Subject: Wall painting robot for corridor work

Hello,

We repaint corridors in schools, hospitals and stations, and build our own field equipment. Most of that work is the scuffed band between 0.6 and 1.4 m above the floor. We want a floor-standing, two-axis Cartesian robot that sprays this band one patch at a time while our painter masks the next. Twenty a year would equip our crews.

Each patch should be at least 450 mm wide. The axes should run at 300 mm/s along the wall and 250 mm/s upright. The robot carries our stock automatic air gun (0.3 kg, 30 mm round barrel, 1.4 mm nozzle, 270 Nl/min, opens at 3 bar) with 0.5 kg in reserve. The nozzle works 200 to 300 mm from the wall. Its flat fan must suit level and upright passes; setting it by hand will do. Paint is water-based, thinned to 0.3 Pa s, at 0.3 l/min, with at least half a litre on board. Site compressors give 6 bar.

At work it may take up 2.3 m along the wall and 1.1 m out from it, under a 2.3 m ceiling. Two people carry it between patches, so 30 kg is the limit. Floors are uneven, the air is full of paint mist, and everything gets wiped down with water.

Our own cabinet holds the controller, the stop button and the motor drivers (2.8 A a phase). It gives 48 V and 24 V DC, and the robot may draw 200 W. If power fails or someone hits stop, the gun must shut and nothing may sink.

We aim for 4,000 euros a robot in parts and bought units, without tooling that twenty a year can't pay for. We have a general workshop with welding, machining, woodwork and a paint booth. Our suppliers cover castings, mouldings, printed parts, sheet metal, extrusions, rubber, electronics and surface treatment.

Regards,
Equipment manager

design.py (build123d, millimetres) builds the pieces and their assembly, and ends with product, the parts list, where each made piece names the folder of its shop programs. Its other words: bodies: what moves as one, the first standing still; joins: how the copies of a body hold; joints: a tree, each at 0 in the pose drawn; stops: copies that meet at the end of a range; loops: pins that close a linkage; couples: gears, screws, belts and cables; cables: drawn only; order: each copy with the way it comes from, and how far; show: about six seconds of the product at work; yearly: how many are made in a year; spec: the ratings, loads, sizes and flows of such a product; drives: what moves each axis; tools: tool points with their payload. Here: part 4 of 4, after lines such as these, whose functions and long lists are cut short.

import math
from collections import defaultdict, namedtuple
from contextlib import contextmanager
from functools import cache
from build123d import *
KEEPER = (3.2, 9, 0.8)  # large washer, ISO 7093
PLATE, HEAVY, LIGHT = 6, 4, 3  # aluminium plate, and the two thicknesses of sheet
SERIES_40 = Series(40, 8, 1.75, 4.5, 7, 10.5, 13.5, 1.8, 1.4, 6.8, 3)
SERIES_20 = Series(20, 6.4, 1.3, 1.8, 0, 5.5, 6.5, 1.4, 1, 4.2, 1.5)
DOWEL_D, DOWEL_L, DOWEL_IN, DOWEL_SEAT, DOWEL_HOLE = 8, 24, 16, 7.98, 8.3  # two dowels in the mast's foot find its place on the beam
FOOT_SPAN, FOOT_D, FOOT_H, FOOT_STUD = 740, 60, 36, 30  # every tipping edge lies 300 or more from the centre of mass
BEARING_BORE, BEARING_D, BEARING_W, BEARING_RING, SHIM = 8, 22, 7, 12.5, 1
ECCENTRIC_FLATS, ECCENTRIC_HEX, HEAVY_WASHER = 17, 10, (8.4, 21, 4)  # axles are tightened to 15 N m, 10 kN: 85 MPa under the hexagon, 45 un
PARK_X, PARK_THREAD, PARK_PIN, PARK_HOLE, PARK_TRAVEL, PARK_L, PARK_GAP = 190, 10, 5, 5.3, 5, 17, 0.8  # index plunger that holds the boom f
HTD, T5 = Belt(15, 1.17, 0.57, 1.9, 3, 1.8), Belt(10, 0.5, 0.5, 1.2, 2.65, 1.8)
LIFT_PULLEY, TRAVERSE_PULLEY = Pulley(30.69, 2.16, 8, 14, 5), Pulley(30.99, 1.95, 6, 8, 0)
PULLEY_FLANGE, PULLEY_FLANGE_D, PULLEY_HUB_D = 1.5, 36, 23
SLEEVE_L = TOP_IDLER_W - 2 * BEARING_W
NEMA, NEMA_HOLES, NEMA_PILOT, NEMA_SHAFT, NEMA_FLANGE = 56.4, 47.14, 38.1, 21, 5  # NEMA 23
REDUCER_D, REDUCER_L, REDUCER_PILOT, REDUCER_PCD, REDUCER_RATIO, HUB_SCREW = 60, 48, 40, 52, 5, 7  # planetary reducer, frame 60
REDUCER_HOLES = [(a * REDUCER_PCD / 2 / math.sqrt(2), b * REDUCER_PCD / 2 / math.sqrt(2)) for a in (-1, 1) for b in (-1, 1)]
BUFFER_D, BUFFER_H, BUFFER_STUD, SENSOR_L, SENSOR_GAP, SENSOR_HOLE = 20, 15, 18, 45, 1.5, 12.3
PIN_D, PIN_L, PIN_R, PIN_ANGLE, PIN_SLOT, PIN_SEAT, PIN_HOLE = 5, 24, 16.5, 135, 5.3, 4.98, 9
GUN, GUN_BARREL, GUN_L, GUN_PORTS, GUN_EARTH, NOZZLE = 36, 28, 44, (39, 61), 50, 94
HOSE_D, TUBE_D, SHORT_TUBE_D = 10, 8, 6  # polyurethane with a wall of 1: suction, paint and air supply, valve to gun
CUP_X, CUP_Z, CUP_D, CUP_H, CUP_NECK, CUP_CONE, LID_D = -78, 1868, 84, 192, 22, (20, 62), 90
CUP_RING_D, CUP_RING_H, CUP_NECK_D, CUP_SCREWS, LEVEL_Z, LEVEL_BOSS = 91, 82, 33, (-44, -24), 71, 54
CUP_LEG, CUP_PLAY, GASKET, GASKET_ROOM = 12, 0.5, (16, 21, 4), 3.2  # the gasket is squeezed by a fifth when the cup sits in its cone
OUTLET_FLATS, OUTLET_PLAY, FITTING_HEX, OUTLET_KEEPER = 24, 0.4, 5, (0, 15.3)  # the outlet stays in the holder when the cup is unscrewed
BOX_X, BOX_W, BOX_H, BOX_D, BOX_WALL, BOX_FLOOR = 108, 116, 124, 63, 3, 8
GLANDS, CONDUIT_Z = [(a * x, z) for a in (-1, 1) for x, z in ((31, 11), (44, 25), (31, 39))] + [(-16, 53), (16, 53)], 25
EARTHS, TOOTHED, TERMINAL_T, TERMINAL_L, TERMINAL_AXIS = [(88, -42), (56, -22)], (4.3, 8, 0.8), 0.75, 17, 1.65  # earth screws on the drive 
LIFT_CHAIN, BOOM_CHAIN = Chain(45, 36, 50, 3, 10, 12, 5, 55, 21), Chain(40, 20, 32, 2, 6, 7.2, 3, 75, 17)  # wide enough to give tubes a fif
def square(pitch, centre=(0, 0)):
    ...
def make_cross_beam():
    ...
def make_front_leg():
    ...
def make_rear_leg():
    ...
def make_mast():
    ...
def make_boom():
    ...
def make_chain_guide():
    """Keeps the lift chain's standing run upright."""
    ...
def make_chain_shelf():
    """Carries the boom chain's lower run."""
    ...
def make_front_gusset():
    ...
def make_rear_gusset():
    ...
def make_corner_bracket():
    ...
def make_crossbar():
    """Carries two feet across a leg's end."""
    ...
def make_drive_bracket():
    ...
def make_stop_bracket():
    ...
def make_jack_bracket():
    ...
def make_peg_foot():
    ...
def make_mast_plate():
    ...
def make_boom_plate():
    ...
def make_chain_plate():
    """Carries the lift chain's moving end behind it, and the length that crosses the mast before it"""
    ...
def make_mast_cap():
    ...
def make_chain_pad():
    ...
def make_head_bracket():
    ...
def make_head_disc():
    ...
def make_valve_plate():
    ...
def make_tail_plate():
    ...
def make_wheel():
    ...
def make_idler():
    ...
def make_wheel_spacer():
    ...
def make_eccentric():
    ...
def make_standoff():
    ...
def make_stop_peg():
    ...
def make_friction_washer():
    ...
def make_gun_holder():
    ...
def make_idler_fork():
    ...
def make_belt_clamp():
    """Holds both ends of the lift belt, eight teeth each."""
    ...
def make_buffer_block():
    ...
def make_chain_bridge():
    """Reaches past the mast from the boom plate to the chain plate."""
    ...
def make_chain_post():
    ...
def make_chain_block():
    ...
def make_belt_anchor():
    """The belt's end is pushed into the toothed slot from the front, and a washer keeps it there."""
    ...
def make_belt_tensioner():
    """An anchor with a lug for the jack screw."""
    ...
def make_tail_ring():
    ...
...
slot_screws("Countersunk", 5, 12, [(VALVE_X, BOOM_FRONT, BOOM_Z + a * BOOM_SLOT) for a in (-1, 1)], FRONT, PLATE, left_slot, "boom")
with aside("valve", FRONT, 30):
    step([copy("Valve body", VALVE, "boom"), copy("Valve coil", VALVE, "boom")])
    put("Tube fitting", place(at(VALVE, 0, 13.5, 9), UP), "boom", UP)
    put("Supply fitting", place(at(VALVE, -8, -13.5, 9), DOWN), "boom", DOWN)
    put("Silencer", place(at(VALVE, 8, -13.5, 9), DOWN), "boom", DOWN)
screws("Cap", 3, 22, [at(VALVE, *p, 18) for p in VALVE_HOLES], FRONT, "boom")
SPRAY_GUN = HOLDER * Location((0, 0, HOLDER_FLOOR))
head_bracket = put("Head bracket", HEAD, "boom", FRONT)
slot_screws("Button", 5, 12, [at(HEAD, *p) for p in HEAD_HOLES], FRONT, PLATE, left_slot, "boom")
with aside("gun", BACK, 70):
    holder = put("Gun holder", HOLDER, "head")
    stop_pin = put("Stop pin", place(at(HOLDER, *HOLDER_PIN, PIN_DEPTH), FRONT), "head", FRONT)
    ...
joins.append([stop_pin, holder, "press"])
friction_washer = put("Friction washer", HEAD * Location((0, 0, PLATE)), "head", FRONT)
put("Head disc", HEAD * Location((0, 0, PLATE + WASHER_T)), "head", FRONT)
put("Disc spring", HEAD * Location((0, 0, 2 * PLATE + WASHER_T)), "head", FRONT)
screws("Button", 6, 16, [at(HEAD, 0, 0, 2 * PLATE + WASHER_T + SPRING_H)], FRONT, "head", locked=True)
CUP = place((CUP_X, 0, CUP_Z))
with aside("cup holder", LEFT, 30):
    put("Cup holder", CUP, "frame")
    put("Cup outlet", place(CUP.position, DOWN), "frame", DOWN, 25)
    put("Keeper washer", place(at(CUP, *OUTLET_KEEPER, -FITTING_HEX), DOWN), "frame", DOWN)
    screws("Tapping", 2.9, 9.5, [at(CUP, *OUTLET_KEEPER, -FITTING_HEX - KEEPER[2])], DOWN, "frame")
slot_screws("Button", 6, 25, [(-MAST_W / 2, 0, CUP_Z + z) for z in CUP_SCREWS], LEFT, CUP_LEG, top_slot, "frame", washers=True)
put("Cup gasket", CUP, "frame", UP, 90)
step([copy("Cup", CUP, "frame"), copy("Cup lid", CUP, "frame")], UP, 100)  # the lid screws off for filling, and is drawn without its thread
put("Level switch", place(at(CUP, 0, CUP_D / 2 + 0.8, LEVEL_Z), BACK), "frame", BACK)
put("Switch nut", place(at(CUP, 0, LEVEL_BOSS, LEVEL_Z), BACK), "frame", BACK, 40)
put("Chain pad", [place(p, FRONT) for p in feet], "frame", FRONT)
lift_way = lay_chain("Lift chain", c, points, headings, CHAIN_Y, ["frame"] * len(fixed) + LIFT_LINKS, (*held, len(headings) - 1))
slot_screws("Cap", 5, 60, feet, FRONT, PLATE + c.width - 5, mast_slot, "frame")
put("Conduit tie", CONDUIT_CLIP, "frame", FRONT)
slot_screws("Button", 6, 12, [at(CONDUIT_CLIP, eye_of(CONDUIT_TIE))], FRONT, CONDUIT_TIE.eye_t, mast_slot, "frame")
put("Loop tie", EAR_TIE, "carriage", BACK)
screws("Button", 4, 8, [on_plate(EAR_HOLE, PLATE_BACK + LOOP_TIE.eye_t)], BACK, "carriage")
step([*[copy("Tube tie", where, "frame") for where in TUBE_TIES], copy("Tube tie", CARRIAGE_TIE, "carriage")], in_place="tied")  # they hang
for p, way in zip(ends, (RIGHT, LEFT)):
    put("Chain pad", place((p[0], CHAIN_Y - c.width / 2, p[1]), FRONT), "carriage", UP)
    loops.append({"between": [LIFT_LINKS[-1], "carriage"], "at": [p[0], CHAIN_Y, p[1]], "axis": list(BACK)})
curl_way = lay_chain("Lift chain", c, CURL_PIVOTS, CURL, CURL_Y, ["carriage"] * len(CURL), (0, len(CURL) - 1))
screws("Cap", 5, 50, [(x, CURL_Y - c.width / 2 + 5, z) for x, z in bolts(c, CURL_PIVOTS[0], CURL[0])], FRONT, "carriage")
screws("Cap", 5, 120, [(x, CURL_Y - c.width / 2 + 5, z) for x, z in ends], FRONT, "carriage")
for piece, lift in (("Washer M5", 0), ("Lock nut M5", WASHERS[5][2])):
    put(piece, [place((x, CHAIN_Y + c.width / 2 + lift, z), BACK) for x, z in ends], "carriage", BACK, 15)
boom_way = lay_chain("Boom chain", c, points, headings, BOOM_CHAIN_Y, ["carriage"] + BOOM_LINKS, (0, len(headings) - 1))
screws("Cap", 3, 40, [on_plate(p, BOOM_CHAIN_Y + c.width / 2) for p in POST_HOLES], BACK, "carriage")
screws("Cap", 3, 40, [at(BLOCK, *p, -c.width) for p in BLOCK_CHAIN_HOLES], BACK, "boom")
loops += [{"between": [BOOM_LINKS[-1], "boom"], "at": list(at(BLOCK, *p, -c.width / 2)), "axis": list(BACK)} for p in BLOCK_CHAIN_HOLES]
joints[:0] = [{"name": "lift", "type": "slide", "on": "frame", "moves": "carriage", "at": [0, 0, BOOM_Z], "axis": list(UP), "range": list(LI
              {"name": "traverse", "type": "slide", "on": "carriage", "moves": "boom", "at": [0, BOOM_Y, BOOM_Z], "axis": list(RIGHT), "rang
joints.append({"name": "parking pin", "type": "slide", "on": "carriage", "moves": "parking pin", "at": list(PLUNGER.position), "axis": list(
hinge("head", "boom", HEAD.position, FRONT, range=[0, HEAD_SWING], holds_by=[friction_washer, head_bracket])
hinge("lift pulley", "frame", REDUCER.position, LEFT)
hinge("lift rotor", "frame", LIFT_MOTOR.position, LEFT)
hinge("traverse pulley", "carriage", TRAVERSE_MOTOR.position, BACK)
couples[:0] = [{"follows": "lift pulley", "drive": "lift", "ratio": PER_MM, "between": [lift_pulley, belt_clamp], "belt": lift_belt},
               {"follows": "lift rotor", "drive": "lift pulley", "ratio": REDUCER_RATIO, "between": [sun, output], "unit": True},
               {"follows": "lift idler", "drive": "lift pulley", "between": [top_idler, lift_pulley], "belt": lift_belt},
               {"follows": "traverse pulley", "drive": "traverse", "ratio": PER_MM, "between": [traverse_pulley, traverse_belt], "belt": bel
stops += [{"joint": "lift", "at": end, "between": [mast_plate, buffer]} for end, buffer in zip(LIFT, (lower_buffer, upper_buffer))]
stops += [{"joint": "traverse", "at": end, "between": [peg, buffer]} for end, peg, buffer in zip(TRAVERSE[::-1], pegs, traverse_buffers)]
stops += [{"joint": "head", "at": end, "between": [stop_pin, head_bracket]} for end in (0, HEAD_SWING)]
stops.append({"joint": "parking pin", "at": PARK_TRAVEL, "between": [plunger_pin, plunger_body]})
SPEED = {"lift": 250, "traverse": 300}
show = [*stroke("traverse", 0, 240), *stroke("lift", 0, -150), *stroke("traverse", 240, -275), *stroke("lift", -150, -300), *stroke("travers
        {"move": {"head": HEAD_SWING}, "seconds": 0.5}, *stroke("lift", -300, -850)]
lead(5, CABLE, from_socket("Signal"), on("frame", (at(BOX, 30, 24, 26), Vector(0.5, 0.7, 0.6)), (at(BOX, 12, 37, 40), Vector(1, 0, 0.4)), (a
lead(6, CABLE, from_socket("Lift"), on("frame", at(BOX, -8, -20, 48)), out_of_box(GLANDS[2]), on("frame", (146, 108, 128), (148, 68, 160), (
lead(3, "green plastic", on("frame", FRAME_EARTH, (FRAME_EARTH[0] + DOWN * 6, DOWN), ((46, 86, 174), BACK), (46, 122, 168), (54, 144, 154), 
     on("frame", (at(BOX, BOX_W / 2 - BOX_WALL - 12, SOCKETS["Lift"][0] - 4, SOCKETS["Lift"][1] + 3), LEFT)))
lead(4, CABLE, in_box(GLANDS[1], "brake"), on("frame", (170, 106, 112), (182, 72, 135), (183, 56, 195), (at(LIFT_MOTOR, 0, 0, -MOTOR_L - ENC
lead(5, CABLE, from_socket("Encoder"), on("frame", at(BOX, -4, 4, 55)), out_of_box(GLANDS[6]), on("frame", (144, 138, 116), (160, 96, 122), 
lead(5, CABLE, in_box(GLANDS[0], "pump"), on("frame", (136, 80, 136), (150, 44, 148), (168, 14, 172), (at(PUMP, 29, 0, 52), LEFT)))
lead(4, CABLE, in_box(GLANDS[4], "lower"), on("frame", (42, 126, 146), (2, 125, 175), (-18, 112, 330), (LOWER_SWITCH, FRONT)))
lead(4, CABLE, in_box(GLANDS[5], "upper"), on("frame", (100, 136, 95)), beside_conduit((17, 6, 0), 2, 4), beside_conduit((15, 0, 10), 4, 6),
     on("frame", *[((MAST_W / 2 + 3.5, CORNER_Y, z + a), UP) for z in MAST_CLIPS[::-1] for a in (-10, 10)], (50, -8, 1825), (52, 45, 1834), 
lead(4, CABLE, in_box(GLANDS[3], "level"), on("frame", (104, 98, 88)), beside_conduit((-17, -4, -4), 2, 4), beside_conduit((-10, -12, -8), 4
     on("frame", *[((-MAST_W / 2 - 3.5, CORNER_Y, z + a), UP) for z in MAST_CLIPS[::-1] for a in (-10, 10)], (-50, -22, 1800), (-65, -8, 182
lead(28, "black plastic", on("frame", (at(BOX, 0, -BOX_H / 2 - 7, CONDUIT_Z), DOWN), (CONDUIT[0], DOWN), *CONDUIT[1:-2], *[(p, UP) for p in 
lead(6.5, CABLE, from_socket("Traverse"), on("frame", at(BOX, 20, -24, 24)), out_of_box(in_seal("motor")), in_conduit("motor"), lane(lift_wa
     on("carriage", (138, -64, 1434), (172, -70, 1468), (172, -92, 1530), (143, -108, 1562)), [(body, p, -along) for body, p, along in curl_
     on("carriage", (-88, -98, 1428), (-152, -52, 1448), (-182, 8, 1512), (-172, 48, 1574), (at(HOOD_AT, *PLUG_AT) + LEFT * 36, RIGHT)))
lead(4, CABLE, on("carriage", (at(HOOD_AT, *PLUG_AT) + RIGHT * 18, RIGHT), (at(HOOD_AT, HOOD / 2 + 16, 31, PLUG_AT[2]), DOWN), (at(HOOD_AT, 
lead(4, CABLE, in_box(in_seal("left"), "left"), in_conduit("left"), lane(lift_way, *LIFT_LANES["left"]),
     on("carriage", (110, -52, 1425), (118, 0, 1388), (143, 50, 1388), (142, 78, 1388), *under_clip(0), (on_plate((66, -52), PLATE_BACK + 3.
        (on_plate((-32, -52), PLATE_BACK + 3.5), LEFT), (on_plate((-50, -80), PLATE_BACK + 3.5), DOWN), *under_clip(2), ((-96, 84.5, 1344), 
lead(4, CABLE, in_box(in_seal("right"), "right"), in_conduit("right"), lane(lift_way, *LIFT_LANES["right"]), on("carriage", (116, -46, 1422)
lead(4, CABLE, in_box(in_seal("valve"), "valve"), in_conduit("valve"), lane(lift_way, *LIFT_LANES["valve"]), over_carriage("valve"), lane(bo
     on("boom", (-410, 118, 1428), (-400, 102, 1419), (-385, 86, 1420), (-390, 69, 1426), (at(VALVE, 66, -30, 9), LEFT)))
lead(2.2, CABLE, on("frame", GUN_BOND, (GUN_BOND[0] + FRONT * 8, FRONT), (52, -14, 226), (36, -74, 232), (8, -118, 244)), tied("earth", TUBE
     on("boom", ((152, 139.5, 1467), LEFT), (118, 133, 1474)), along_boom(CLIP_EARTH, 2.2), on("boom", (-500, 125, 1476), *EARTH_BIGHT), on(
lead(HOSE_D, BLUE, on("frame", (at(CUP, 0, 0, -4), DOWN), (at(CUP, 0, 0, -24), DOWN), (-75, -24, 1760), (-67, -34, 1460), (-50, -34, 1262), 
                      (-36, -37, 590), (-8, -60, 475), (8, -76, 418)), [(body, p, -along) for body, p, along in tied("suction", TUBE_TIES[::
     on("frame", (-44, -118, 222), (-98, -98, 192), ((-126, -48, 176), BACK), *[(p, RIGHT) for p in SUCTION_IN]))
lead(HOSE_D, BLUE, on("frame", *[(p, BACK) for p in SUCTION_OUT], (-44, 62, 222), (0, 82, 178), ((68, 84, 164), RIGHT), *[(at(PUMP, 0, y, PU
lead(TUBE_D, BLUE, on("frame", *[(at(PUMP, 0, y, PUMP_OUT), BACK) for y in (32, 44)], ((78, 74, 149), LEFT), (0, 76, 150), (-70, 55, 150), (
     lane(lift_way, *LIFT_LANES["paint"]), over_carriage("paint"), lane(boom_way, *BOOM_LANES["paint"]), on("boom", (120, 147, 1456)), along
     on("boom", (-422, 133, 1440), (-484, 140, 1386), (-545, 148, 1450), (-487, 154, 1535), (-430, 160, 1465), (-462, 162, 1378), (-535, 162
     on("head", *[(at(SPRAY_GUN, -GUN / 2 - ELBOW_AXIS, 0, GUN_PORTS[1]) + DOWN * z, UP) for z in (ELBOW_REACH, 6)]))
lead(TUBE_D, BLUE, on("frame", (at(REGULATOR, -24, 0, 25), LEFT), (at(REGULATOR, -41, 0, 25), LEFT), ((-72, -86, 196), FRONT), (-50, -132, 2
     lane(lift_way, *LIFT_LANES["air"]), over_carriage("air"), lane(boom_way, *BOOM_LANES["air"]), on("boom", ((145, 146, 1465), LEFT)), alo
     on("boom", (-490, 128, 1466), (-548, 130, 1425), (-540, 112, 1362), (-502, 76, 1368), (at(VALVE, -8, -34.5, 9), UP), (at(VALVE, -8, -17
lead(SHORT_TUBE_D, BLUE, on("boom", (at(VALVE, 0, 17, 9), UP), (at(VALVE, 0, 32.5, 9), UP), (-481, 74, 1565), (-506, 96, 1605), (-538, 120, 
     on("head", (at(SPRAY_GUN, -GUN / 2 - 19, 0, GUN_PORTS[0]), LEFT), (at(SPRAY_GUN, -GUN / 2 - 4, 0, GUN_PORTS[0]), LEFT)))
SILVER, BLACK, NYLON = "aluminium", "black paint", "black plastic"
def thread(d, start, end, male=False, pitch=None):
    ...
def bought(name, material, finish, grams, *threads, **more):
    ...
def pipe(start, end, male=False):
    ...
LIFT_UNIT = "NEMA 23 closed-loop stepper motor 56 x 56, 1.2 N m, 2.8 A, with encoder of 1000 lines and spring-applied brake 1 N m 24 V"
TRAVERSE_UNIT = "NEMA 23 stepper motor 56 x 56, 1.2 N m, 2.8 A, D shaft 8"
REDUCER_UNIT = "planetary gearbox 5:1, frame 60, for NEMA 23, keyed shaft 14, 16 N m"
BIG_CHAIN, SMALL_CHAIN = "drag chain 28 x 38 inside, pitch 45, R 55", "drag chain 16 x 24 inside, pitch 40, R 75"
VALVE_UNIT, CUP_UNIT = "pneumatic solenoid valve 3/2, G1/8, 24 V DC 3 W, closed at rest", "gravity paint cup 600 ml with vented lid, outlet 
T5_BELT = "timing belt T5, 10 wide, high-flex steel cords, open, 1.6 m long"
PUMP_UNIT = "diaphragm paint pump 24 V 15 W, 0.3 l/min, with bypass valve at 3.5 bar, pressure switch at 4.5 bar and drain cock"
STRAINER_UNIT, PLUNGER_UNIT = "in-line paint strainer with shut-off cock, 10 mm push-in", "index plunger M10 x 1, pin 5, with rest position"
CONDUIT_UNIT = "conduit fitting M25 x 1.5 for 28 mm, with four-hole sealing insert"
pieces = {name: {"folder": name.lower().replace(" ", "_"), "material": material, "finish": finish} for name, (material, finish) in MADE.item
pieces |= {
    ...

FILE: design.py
    "Nut M5": {"bought": "ISO4032 M5"}, "Nut M8": {"bought": "ISO4032 M8"}, **{f"Lock nut M{d}": {"bought": f"ISO7040 M{d}"} for d in (5, 6, 8)}, **{f"Washer M{d}": {"bought": f"ISO7089 M{d}"} for d in WASHERS},
    "Eccentric washer": bought("heavy washer 8.4 x 21 x 4, DIN 7349", "steel", "zinc steel", 9),
    "Mast dowel": {"bought": f"ISO2338 {DOWEL_D}x{DOWEL_L}"}, "Plunger nut": {"bought": "ISO4035 M10x1"},
    "Plunger body": bought(PLUNGER_UNIT, "steel", "blackened steel", 12, thread(PARK_THREAD, (0, 0, 0), (0, 0, -PARK_L), True, 1)), "Plunger pin": bought(PLUNGER_UNIT, "hardened steel, 60 HRC", NYLON, 10),
    "Top idler": bought("toothed idler pulley HTD 5M, 20 teeth, 15 mm belt, two flanges, bored for two bearings 608", "aluminium 6061", SILVER, 21), "Idler sleeve": bought("spacer sleeve 8 x 12 x 6", "steel", "steel", 2.9),
    "Switch nut": {"bought": "ISO4035 M12x1"}, "Insert": {"bought": "INSERT M5x8"},
    "Stop pin": bought(f"hardened dowel pin {PIN_D} m6 x {PIN_L}, steel, ISO 8734", "hardened steel, 60 HRC", "ground steel", 3.7),
    "Disc spring": bought("stainless disc spring 12.5 x 6.2 x 0.5, 290 N as fitted", "stainless spring steel 301", "stainless steel", 0.36),
    "Toothed washer": bought("toothed lock washer M4, DIN 6798", "spring steel", "zinc steel", 0.15),
    "Ring terminal": bought("crimp ring terminal M4, red, 0.5-1.5 mm2", "copper, tinned", "tin", 0.64),
    "Keeper washer": bought("large washer 3.2 x 9 x 0.8, ISO 7093", "steel", "zinc steel", 0.35), "Shim": bought("precision shim 8 x 12 x 1", "steel", "steel", 0.5),
    "Beam cap": bought("profile end cap 80 x 80", "PA6", NYLON, 22), "Boom cap": bought("profile end cap 40 x 40", "PA6", NYLON, 6),
    "Foot": bought("machine foot 60, nylon with rubber sole, stud M8 x 30", "PA6", "#3a3632 plastic", 112, thread(8, (0, 0, FOOT_H), (0, 0, FOOT_H + FOOT_STUD), True)),
    "Buffer": bought("rubber stop buffer 20 x 15, stud M6 x 18", "rubber", "black rubber", 12.5, thread(6, (0, 0, 0), (0, 0, -BUFFER_STUD), True)),
    "Cable clip": bought("self-adhesive cable clip for 4 mm", "PA6", NYLON, 0.6), "Hose clip": bought("self-adhesive hose clip for 10 mm", "PA6", "white plastic", 1.1),
    "Conduit tie": bought("nylon strap 7.6 wide with screw eye M6, closed round a 28 mm conduit", "PA6", NYLON, 5), "Loop tie": bought("nylon strap 4.8 wide with screw eye M4, closed round the tubes", "PA6", NYLON, 1.6),
    "Tube tie": bought("cable tie 3.6 x 140, nylon, 180 N", "PA6", "white plastic", 0.7, flexible=True),
    "Lift motor flange": bought(LIFT_UNIT, "aluminium", SILVER, 45), "Lift motor stator": bought(LIFT_UNIT, "laminated steel", BLACK, 645), "Lift encoder": bought(LIFT_UNIT, "aluminium", BLACK, 70),
    "Lift brake": bought(LIFT_UNIT, "steel", "zinc steel", 330), "Lift motor shaft": bought(LIFT_UNIT, "stainless steel 303", "steel", 10),
    "Traverse motor flange": bought(TRAVERSE_UNIT, "aluminium", SILVER, 45), "Traverse motor stator": bought(TRAVERSE_UNIT, "laminated steel", BLACK, 645),
    "Traverse motor shaft": bought(TRAVERSE_UNIT, "stainless steel 303", "steel", 10),
    "Reducer case": bought(REDUCER_UNIT, "steel", "#2a2a2a paint", 620, *[thread(5, (*p, 0), (*p, -10)) for p in REDUCER_HOLES], *[thread(5, (*p, -REDUCER_L), (*p, 10 - REDUCER_L)) for p in square(NEMA_HOLES)]),
    "Reducer input": bought(REDUCER_UNIT, "steel", "steel", 40, thread(4, (3.5, 0, HUB_SCREW - REDUCER_L), (10, 0, HUB_SCREW - REDUCER_L))), "Reducer output": bought(REDUCER_UNIT, "steel", "steel", 110),
    "Lift pulley": bought("timing pulley HTD 5M, 20 teeth, 15 mm belt, bore 14, keyway", "aluminium 6061", SILVER, 35, thread(4, (-7, 0, 4), (-PULLEY_HUB_D / 2, 0, 4)), thread(4, (0, 7, 4), (0, PULLEY_HUB_D / 2, 4))),
    "Traverse pulley": bought("timing pulley T5, 20 teeth, 10 mm belt, bore 8", "aluminium 6061", SILVER, 34, thread(4, (4, 0, 3), (PULLEY_HUB_D / 2, 0, 3)), thread(4, (0, 4, 3), (0, PULLEY_HUB_D / 2, 3))),
    "Lift belt": bought("timing belt HTD 5M, 15 wide, steel cords, open, 3270 long", "rubber", "black rubber", 190, flexible=True),
    "Traverse belt": bought(T5_BELT, "rubber", "black rubber", 29, flexible=True), "Traverse belt loop": bought(T5_BELT, "rubber", "black rubber", 7, flexible=True),
    "Lift chain link": bought(BIG_CHAIN, "PA6-GF30", NYLON, 24), "Lift chain anchor": bought(BIG_CHAIN, "PA6-GF30", NYLON, 28), "Lift chain pins": bought(BIG_CHAIN, "acetal (POM)", "#e6dc82 plastic", 1.3),
    "Boom chain link": bought(SMALL_CHAIN, "PA6-GF30", NYLON, 9), "Boom chain anchor": bought(SMALL_CHAIN, "PA6-GF30", NYLON, 11),
    "Cup": bought(CUP_UNIT, "HDPE", "#ecc8ce plastic", 48, thread(16, (0, 0, GASKET_ROOM), (0, 0, 18), pitch=1.5)), "Cup lid": bought(CUP_UNIT, "HDPE", "#e4d4d6 plastic", 17),
    "Cup outlet": bought("push-in fitting M16 x 1.5, 10 mm tube", "acetal (POM)", NYLON, 8, thread(16, (0, 0, 0), (0, 0, -15), True, 1.5)),
    "Cup gasket": bought("flat gasket 16 x 21 x 4, EPDM", "rubber EPDM", "black rubber", 0.7),
    "Tube fitting": bought("push-in fitting G1/8, 6 mm tube, straight", "brass", "nickel", 14, pipe((0, 0, 0), (0, 0, -6), True)),
    "Supply fitting": bought("push-in fitting G1/8, 8 mm tube, straight", "brass", "nickel", 16, pipe((0, 0, 0), (0, 0, -6), True)),
    "Tube elbow": bought("push-in elbow G1/8, 8 mm tube, stainless", "stainless steel 316", "stainless steel", 28, pipe((0, 0, 0), (0, 0, -6), True)),
    "Silencer": bought("sintered silencer G1/8", "brass", "brass", 9, pipe((0, 0, 0), (0, 0, -6), True)),
    "Spray gun": bought("automatic air spray gun, nozzle 1.4, one air line, 270 Nl/min, opens at 3 bar", "aluminium", SILVER, 300, *[pipe((-GUN / 2, 0, z), (8 - GUN / 2, 0, z)) for z in GUN_PORTS],
                        thread(4, (0, GUN / 2, GUN_EARTH), (0, GUN / 2 - 7, GUN_EARTH))),
    "Valve body": bought(VALVE_UNIT, "aluminium", SILVER, 45, pipe((0, 13.5, 9), (0, 5.5, 9)), *[pipe((x, -13.5, 9), (x, -5.5, 9)) for x in (-8, 8)]), "Valve coil": bought(VALVE_UNIT, "PA6", NYLON, 60),
    "Air regulator": bought("air pressure regulator G1/8, 0.5 to 6 bar", "aluminium", "#2a2224 paint", 220, pipe((-20, 0, 25), (-12, 0, 25)), pipe((20, 0, 25), (12, 0, 25)), thread(G14, (0, 0, 46), (0, 0, 32), pitch=G14_PITCH)),
    "Gauge": bought("back-entry pressure gauge 63, 0 to 6 bar, G1/4", "steel", "#77736c paint", 113, thread(G14, (0, 0, 0), (0, 0, -11), True, G14_PITCH)),
    "Paint pump": bought(PUMP_UNIT, "PP", NYLON, 435), "Drain cock": bought(PUMP_UNIT, "acetal (POM)", NYLON, 3),
    "Strainer": bought(STRAINER_UNIT, "PP", NYLON, 50), "Strainer cock": bought(STRAINER_UNIT, "acetal (POM)", NYLON, 3),
    "Limit switch": bought("inductive proximity limit switch M12, all-metal, 4 mm, PNP normally closed, 24 V", "brass", "nickel", 22, thread(12, (0, 0, 1), (0, 0, SENSOR_L - 4), True, 1)),
    "Level switch": bought("capacitive level switch M12, PNP, 24 V", "PBT", NYLON, 14, thread(12, (0, 0, 1), (0, 0, SENSOR_L - 4), True, 1)),
    "Cable gland": bought("nylon cable gland M12 x 1.5 for 3 to 6.5 mm", "PA6", NYLON, 4, thread(12, (0, 0, 0), (0, 0, -8), True, 1.5)),
    "Conduit gland": bought(CONDUIT_UNIT, "PA6", NYLON, 14, thread(25, (0, 0, 0), (0, 0, -8), True, 1.5)), "Conduit seal": bought(CONDUIT_UNIT, "rubber EPDM", "black rubber", 2.6),
    **{f"{use} socket": bought(f"GX16 panel socket, {pins} pins, 5 A", "zinc", "nickel", 12, thread(16, (0, 0, 0), (0, 0, 11.5), True, 1)) for use, pins in (("Lift", 5), ("Traverse", 4), ("Signal", 8), ("Encoder", 6))},
    "Socket nut": bought("panel nut M16 x 1", "brass", "nickel", 1.4, thread(16, (0, 0, 0), (0, 0, 2), pitch=1)),
    "Motor plug": bought("GX16 panel socket with plug, 4 pins, 5 A", "zinc", "nickel", 32, thread(16, (0, 0, 0), (0, 0, 9), True, 1))}

STANDARDS = {"Cap": "ISO4762", "Button": "ISO7380", "Countersunk": "ISO10642", "Hexagon": "ISO4017", "Set": "ISO4026", "Tapping": "TAPPING"}
for name in places:
    kind, size = name.split()[0], name.split()[-1]
    if " screw " in name:
        pieces[name] = {"bought": f"{STANDARDS[kind]} {size}", **({"finish": "zinc steel"} if size in ("M5x12", "M5x120", "M6x20") else {})}
    elif kind == "Slot":
        cell, d = int(name.split()[2]), int(size[1:])
        pieces[name] = bought(f"slot nut {'with spring leaf ' * (cell == SERIES_40.cell)}for profile {cell}, {size}", "mild steel", "zinc steel", {40: 5, 30: 3.2, 20: 2}[cell], thread(d, (0, 0, SLOT_NUTS[cell].neck * (d < 8)), (0, 0, -SLOT_NUTS[cell].t)))
pieces["Boom plate"]["threads"] = [thread(PARK_THREAD, (PARK_X, 0, 0), (PARK_X, 0, PLATE), pitch=1)]
pieces["Cup holder"]["threads"] = [thread(12, (0, LEVEL_BOSS, LEVEL_Z), (0, CUP_D / 2, LEVEL_Z), pitch=1)]
pieces["Junction box"]["threads"] = [thread(d, (x, -BOX_H / 2, z), (x, BOX_FLOOR - BOX_H / 2, z), pitch=1.5) for d, (x, z) in [(25, (0, CONDUIT_Z)), *[(12, p) for p in GLANDS]]]


def copies(name, part):
    return [where * part for where in places[name]]


if __name__ == "__main__":
    assembly = Compound(children=[
        *copies("Cross beam", make_cross_beam()),  # Cross beam
        *copies("Front leg", make_front_leg()),  # Front leg
        *copies("Corner bracket", make_corner_bracket()),  # Corner bracket
        *copies("Crossbar", make_crossbar()),  # Crossbar
        *copies("Rear leg", make_rear_leg()),  # Rear leg
        *copies("Mast", make_mast()),  # Mast
        *copies("Front gusset", make_front_gusset()),  # Front gusset
        *copies("Rear gusset", make_rear_gusset()),  # Rear gusset
        *copies("Drive bracket", make_drive_bracket()),  # Drive bracket
        *copies("Stop bracket", make_stop_bracket()),  # Stop bracket
        *copies("Junction box", make_junction_box()),  # Junction box
        *copies("Junction board", make_junction_board()),  # Junction board
        *copies("Box lid", make_box_lid()),  # Box lid
        *copies("Mast plate", make_mast_plate()),  # Mast plate
        *copies("Standoff", make_standoff()),  # Standoff
        *copies("Wheel spacer", make_wheel_spacer()),  # Wheel spacer
        *copies("Wheel", make_wheel()),  # Wheel
        *copies("Eccentric", make_eccentric()),  # Eccentric
        *copies("Idler fork", make_idler_fork()),  # Idler fork
        *copies("Idler", make_idler()),  # Idler
        *copies("Mast cap", make_mast_cap()),  # Mast cap
        *copies("Pulley guard", make_pulley_guard()),  # Pulley guard
        *copies("Belt clamp", make_belt_clamp()),  # Belt clamp
        *copies("Boom plate", make_boom_plate()),  # Boom plate
        *copies("Buffer block", make_buffer_block()),  # Buffer block
        *copies("Motor hood", make_motor_hood()),  # Motor hood
        *copies("Chain post", make_chain_post()),  # Chain post
        *copies("Chain bridge", make_chain_bridge()),  # Chain bridge
        *copies("Chain plate", make_chain_plate()),  # Chain plate
        *copies("Boom", make_boom()),  # Boom
        *copies("Peg foot", make_peg_foot()),  # Peg foot
        *copies("Stop peg", make_stop_peg()),  # Stop peg
        *copies("Jack bracket", make_jack_bracket()),  # Jack bracket
        *copies("Belt tensioner", make_belt_tensioner()),  # Belt tensioner
        *copies("Belt anchor", make_belt_anchor()),  # Belt anchor
        *copies("Chain block", make_chain_block()),  # Chain block
        *copies("Tube clip", make_tube_clip()),  # Tube clip
        *copies("Tail plate", make_tail_plate()),  # Tail plate
        *copies("Tail ring", make_tail_ring()),  # Tail ring
        *copies("Valve plate", make_valve_plate()),  # Valve plate
        *copies("Head bracket", make_head_bracket()),  # Head bracket
        *copies("Gun holder", make_gun_holder()),  # Gun holder
        *copies("Friction washer", make_friction_washer()),  # Friction washer
        *copies("Head disc", make_head_disc()),  # Head disc
        *copies("Cup holder", make_cup_holder()),  # Cup holder
        *copies("Chain pad", make_chain_pad()),  # Chain pad
        *copies("Chain guide", make_chain_guide()),  # Chain guide
        *copies("Chain shelf", make_chain_shelf()),  # Chain shelf
        *copies("Lid gasket", make_lid_gasket()),  # Lid gasket
        *copies("Beam cap", make_end_cap(SERIES_40)),  # Beam cap
        *copies("Foot", make_foot()),  # Foot
        *copies("Nut M8", make_nut(8, 13, 6.8)),  # Nut M8
        *copies("Eccentric washer", make_washer(*HEAVY_WASHER)),  # Eccentric washer
        *copies("Mast dowel", make_dowel(DOWEL_D, DOWEL_L)),  # Mast dowel
        *copies("Washer M6", make_washer(*WASHERS[6])),  # Washer M6
        *copies("Cable clip", make_cable_clip()),  # Cable clip
        *copies("Hose clip", make_hose_clip()),  # Hose clip
        *copies("Reducer case", make_reducer_case()),  # Reducer case
        *copies("Reducer input", make_reducer_input()),  # Reducer input
        *copies("Reducer output", make_reducer_output()),  # Reducer output
        *copies("Lift motor flange", make_motor_flange()),  # Lift motor flange
        *copies("Lift motor stator", make_motor_stator()),  # Lift motor stator
        *copies("Lift encoder", make_encoder()),  # Lift encoder
        *copies("Lift brake", make_brake()),  # Lift brake
        *copies("Lift motor shaft", make_motor_shaft()),  # Lift motor shaft
        *copies("Lift pulley", make_pulley(LIFT_PULLEY, HTD)),  # Lift pulley
        *copies("Top idler", make_top_idler()),  # Top idler
        *copies("Idler sleeve", make_washer(BEARING_BORE + 0.1, 12, SLEEVE_L)),  # Idler sleeve
        *copies("Buffer", make_buffer()),  # Buffer
        *copies("Lock nut M6", make_nut(6, 10, 5.2, 1.8)),  # Lock nut M6
        *copies("Limit switch", make_proximity_switch()),  # Limit switch
        *copies("Switch nut", make_nut(12, 18, 6)),  # Switch nut
        *copies("Cable gland", make_gland(12, 15, 22, 6.5)),  # Cable gland
        *copies("Conduit gland", make_conduit_gland()),  # Conduit gland
        *copies("Conduit seal", make_conduit_seal()),  # Conduit seal
        *copies("Lift socket", make_socket(5)),  # Lift socket
        *copies("Socket nut", make_nut(16, 18, 2)),  # Socket nut
        *copies("Traverse socket", make_socket(4)),  # Traverse socket
        *copies("Signal socket", make_socket(8)),  # Signal socket
        *copies("Encoder socket", make_socket(6)),  # Encoder socket
        *copies("Washer M4", make_washer(*WASHERS[4])),  # Washer M4
        *copies("Toothed washer", make_washer(*TOOTHED)),  # Toothed washer
        *copies("Ring terminal", make_ring_terminal()),  # Ring terminal
        *copies("Paint pump", make_pump()),  # Paint pump
        *copies("Drain cock", make_cock()),  # Drain cock
        *copies("Strainer", make_strainer()),  # Strainer
        *copies("Strainer cock", make_cock()),  # Strainer cock
        *copies("Air regulator", make_regulator()),  # Air regulator
        *copies("Gauge", make_gauge()),  # Gauge
        *copies("Tube fitting", make_fitting(G18, 6, 13, SHORT_TUBE_D, 19)),  # Tube fitting
        *copies("Supply fitting", make_fitting(G18, 6, 14, TUBE_D, 21)),  # Supply fitting
        *copies("Bearing inner ring", make_bearing_inner()),  # Bearing inner ring
        *copies("Bearing outer ring", make_bearing_outer()),  # Bearing outer ring
        *copies("Shim", make_washer(BEARING_BORE + 0.1, 12, SHIM)),  # Shim
        *copies("Washer M8", make_washer(*WASHERS[8])),  # Washer M8
        *copies("Lock nut M8", make_nut(8, 13, 6.8, 2.4)),  # Lock nut M8
        *copies("Nut M5", make_nut(5, 8, 4.7)),  # Nut M5
        *copies("Lift belt", make_lift_belt()),  # Lift belt
        *copies("Traverse motor flange", make_motor_flange()),  # Traverse motor flange
        *copies("Traverse motor stator", make_motor_stator()),  # Traverse motor stator
        *copies("Traverse motor shaft", make_motor_shaft()),  # Traverse motor shaft
        *copies("Traverse pulley", make_pulley(TRAVERSE_PULLEY, T5)),  # Traverse pulley
        *copies("Motor plug", make_motor_plug()),  # Motor plug
        *copies("Plunger body", make_plunger_body()),  # Plunger body
        *copies("Plunger pin", make_plunger_pin()),  # Plunger pin
        *copies("Plunger nut", make_nut(PARK_THREAD, 16, 5)),  # Plunger nut
        *copies("Boom cap", make_end_cap(SERIES_20)),  # Boom cap
        *copies("Insert", make_insert()),  # Insert
        *copies("Washer M5", make_washer(*WASHERS[5])),  # Washer M5
        *copies("Traverse belt", make_traverse_belt()),  # Traverse belt
        *copies("Traverse belt loop", make_traverse_belt_loop()),  # Traverse belt loop
        *copies("Keeper washer", make_washer(*KEEPER)),  # Keeper washer
        *copies("Valve body", make_valve_body()),  # Valve body
        *copies("Valve coil", make_valve_coil()),  # Valve coil
        *copies("Silencer", make_silencer()),  # Silencer
        *copies("Stop pin", make_dowel(PIN_D, PIN_L)),  # Stop pin
        *copies("Spray gun", make_spray_gun()),  # Spray gun
        *copies("Tube elbow", make_elbow()),  # Tube elbow
        *copies("Disc spring", make_disc_spring()),  # Disc spring
        *copies("Cup", make_cup()),  # Cup
        *copies("Cup lid", make_cup_lid()),  # Cup lid
        *copies("Cup outlet", make_fitting(16, 15, OUTLET_FLATS, HOSE_D, 18)),  # Cup outlet
        *copies("Cup gasket", make_washer(*GASKET)),  # Cup gasket
        *copies("Level switch", make_proximity_switch()),  # Level switch
        *copies("Lift chain anchor", make_link(LIFT_CHAIN, anchor=True)),  # Lift chain anchor
        *copies("Lift chain pins", make_chain_pins()),  # Lift chain pins
        *copies("Lift chain link", make_link(LIFT_CHAIN)),  # Lift chain link
        *copies("Conduit tie", make_tie(CONDUIT_TIE)),  # Conduit tie
        *copies("Tube tie", make_tie(TUBE_TIE)),  # Tube tie
        *copies("Loop tie", make_tie(LOOP_TIE)),  # Loop tie
        *copies("Lock nut M5", make_nut(5, 8, 4.7, 1.5)),  # Lock nut M5
        *copies("Boom chain anchor", make_link(BOOM_CHAIN, anchor=True, pinned=True)),  # Boom chain anchor
        *copies("Boom chain link", make_link(BOOM_CHAIN, pinned=True)),  # Boom chain link
        *copies("Button screw M4x12", make_button_screw(4, 12)),  # Button screw M4x12
        *copies("Button screw M4x6", make_button_screw(4, 6)),  # Button screw M4x6
        *copies("Button screw M4x8", make_button_screw(4, 8)),  # Button screw M4x8
        *copies("Button screw M5x12", make_button_screw(5, 12)),  # Button screw M5x12
        *copies("Button screw M5x16", make_button_screw(5, 16)),  # Button screw M5x16
        *copies("Button screw M5x25", make_button_screw(5, 25)),  # Button screw M5x25
        *copies("Button screw M5x45", make_button_screw(5, 45)),  # Button screw M5x45
        *copies("Button screw M6x12", make_button_screw(6, 12)),  # Button screw M6x12
        *copies("Button screw M6x16", make_button_screw(6, 16)),  # Button screw M6x16
        *copies("Button screw M6x20", make_button_screw(6, 20)),  # Button screw M6x20
        *copies("Button screw M6x25", make_button_screw(6, 25)),  # Button screw M6x25
        *copies("Button screw M8x20", make_button_screw(8, 20)),  # Button screw M8x20
        *copies("Button screw with thread lock M5x8", make_button_screw(5, 8)),  # Button screw with thread lock M5x8
        *copies("Button screw with thread lock M6x16", make_button_screw(6, 16)),  # Button screw with thread lock M6x16
        *copies("Cap screw M3x22", make_cap_screw(3, 22)),  # Cap screw M3x22
        *copies("Cap screw M3x40", make_cap_screw(3, 40)),  # Cap screw M3x40
        *copies("Cap screw M4x16", make_cap_screw(4, 16)),  # Cap screw M4x16
        *copies("Cap screw M5x10", make_cap_screw(5, 10)),  # Cap screw M5x10
        *copies("Cap screw M5x12", make_cap_screw(5, 12)),  # Cap screw M5x12
        *copies("Cap screw M5x120", make_cap_screw(5, 120)),  # Cap screw M5x120
        *copies("Cap screw M5x25", make_cap_screw(5, 25)),  # Cap screw M5x25
        *copies("Cap screw M5x50", make_cap_screw(5, 50)),  # Cap screw M5x50
        *copies("Cap screw M5x60", make_cap_screw(5, 60)),  # Cap screw M5x60
        *copies("Cap screw M6x60", make_cap_screw(6, 60)),  # Cap screw M6x60
        *copies("Cap screw M8x35", make_cap_screw(8, 35)),  # Cap screw M8x35
        *copies("Cap screw M8x50", make_cap_screw(8, 50)),  # Cap screw M8x50
        *copies("Cap screw M8x60", make_cap_screw(8, 60)),  # Cap screw M8x60
        *copies("Cap screw with thread lock M4x16", make_cap_screw(4, 16)),  # Cap screw with thread lock M4x16
        *copies("Countersunk screw M5x12", make_countersunk_screw(5, 12)),  # Countersunk screw M5x12
        *copies("Hexagon screw M5x40", make_hexagon_screw(5, 40)),  # Hexagon screw M5x40
        *copies("Set screw with thread lock M4x4", make_set_screw(4, 4)),  # Set screw with thread lock M4x4
        *copies("Set screw with thread lock M4x6", make_set_screw(4, 6)),  # Set screw with thread lock M4x6
        *copies("Set screw with thread lock M5x6", make_set_screw(5, 6)),  # Set screw with thread lock M5x6
        *copies("Slot nut 20 M5", make_slot_nut(20, 5)),  # Slot nut 20 M5
        *copies("Slot nut 30 M6", make_slot_nut(30, 6)),  # Slot nut 30 M6
        *copies("Slot nut 40 M5", make_slot_nut(40, 5)),  # Slot nut 40 M5
        *copies("Slot nut 40 M6", make_slot_nut(40, 6)),  # Slot nut 40 M6
        *copies("Tapping screw 2.9x13", make_tapping_screw(2.9, 13)),  # Tapping screw 2.9x13
        *copies("Tapping screw 2.9x9.5", make_tapping_screw(2.9, 9.5)),  # Tapping screw 2.9x9.5
    ])

product = {
    "name": "Vertical Cartesian wall painting robot",
    "yearly": 20,
    "pieces": pieces,
    "bodies": bodies,
    "joins": joins,
    "joints": joints,
    "stops": stops,
    "loops": loops,
    "couples": couples,
    # The lift's motor holds 1.2 N m at 2.8 A and the traverse's 0.6 N m at 1.4 A, which gives the peaks: the lift's through 5:1 at 90 %, each on a pulley of 15.9 mm radius. At full speed the lift's gives 0.64 N m, and the traverse's 0.3.
    # The controller ramps the lift at 1 m/s2 and the traverse at 2 m/s2, which ask 100 N and 12 N. The lift belt is tensioned to 150 N a run.
    "drives": [{"joint": "lift", "by": [lift_flange, lift_shaft], "rated": 180, "peak": 339, "speed": SPEED["lift"], "brake": True},
               {"joint": "traverse", "by": [traverse_flange, traverse_shaft], "rated": 19, "peak": 38, "speed": SPEED["traverse"]}],
    "tools": [{"on": gun, "at": list(at(SPRAY_GUN, 0, 0, NOZZLE)), "payload_kg": 0.5}],
    "cables": cables,
    "order": order,
    "show": show,
    "spec": {"grams": 27000, "size": [1470, 977, 2072], "volts": 48, "watts": 200,
             "flows": [{"of": "water-based paint", "bar": 0, "in": list(at(CUP, 0, 0, CUP_H - 20)), "out": list(at(CUP, 0, 0, -16)), "bore": HOSE_D - 2}]},  # from the outlet on, the paint runs in the tubes among the cables
}
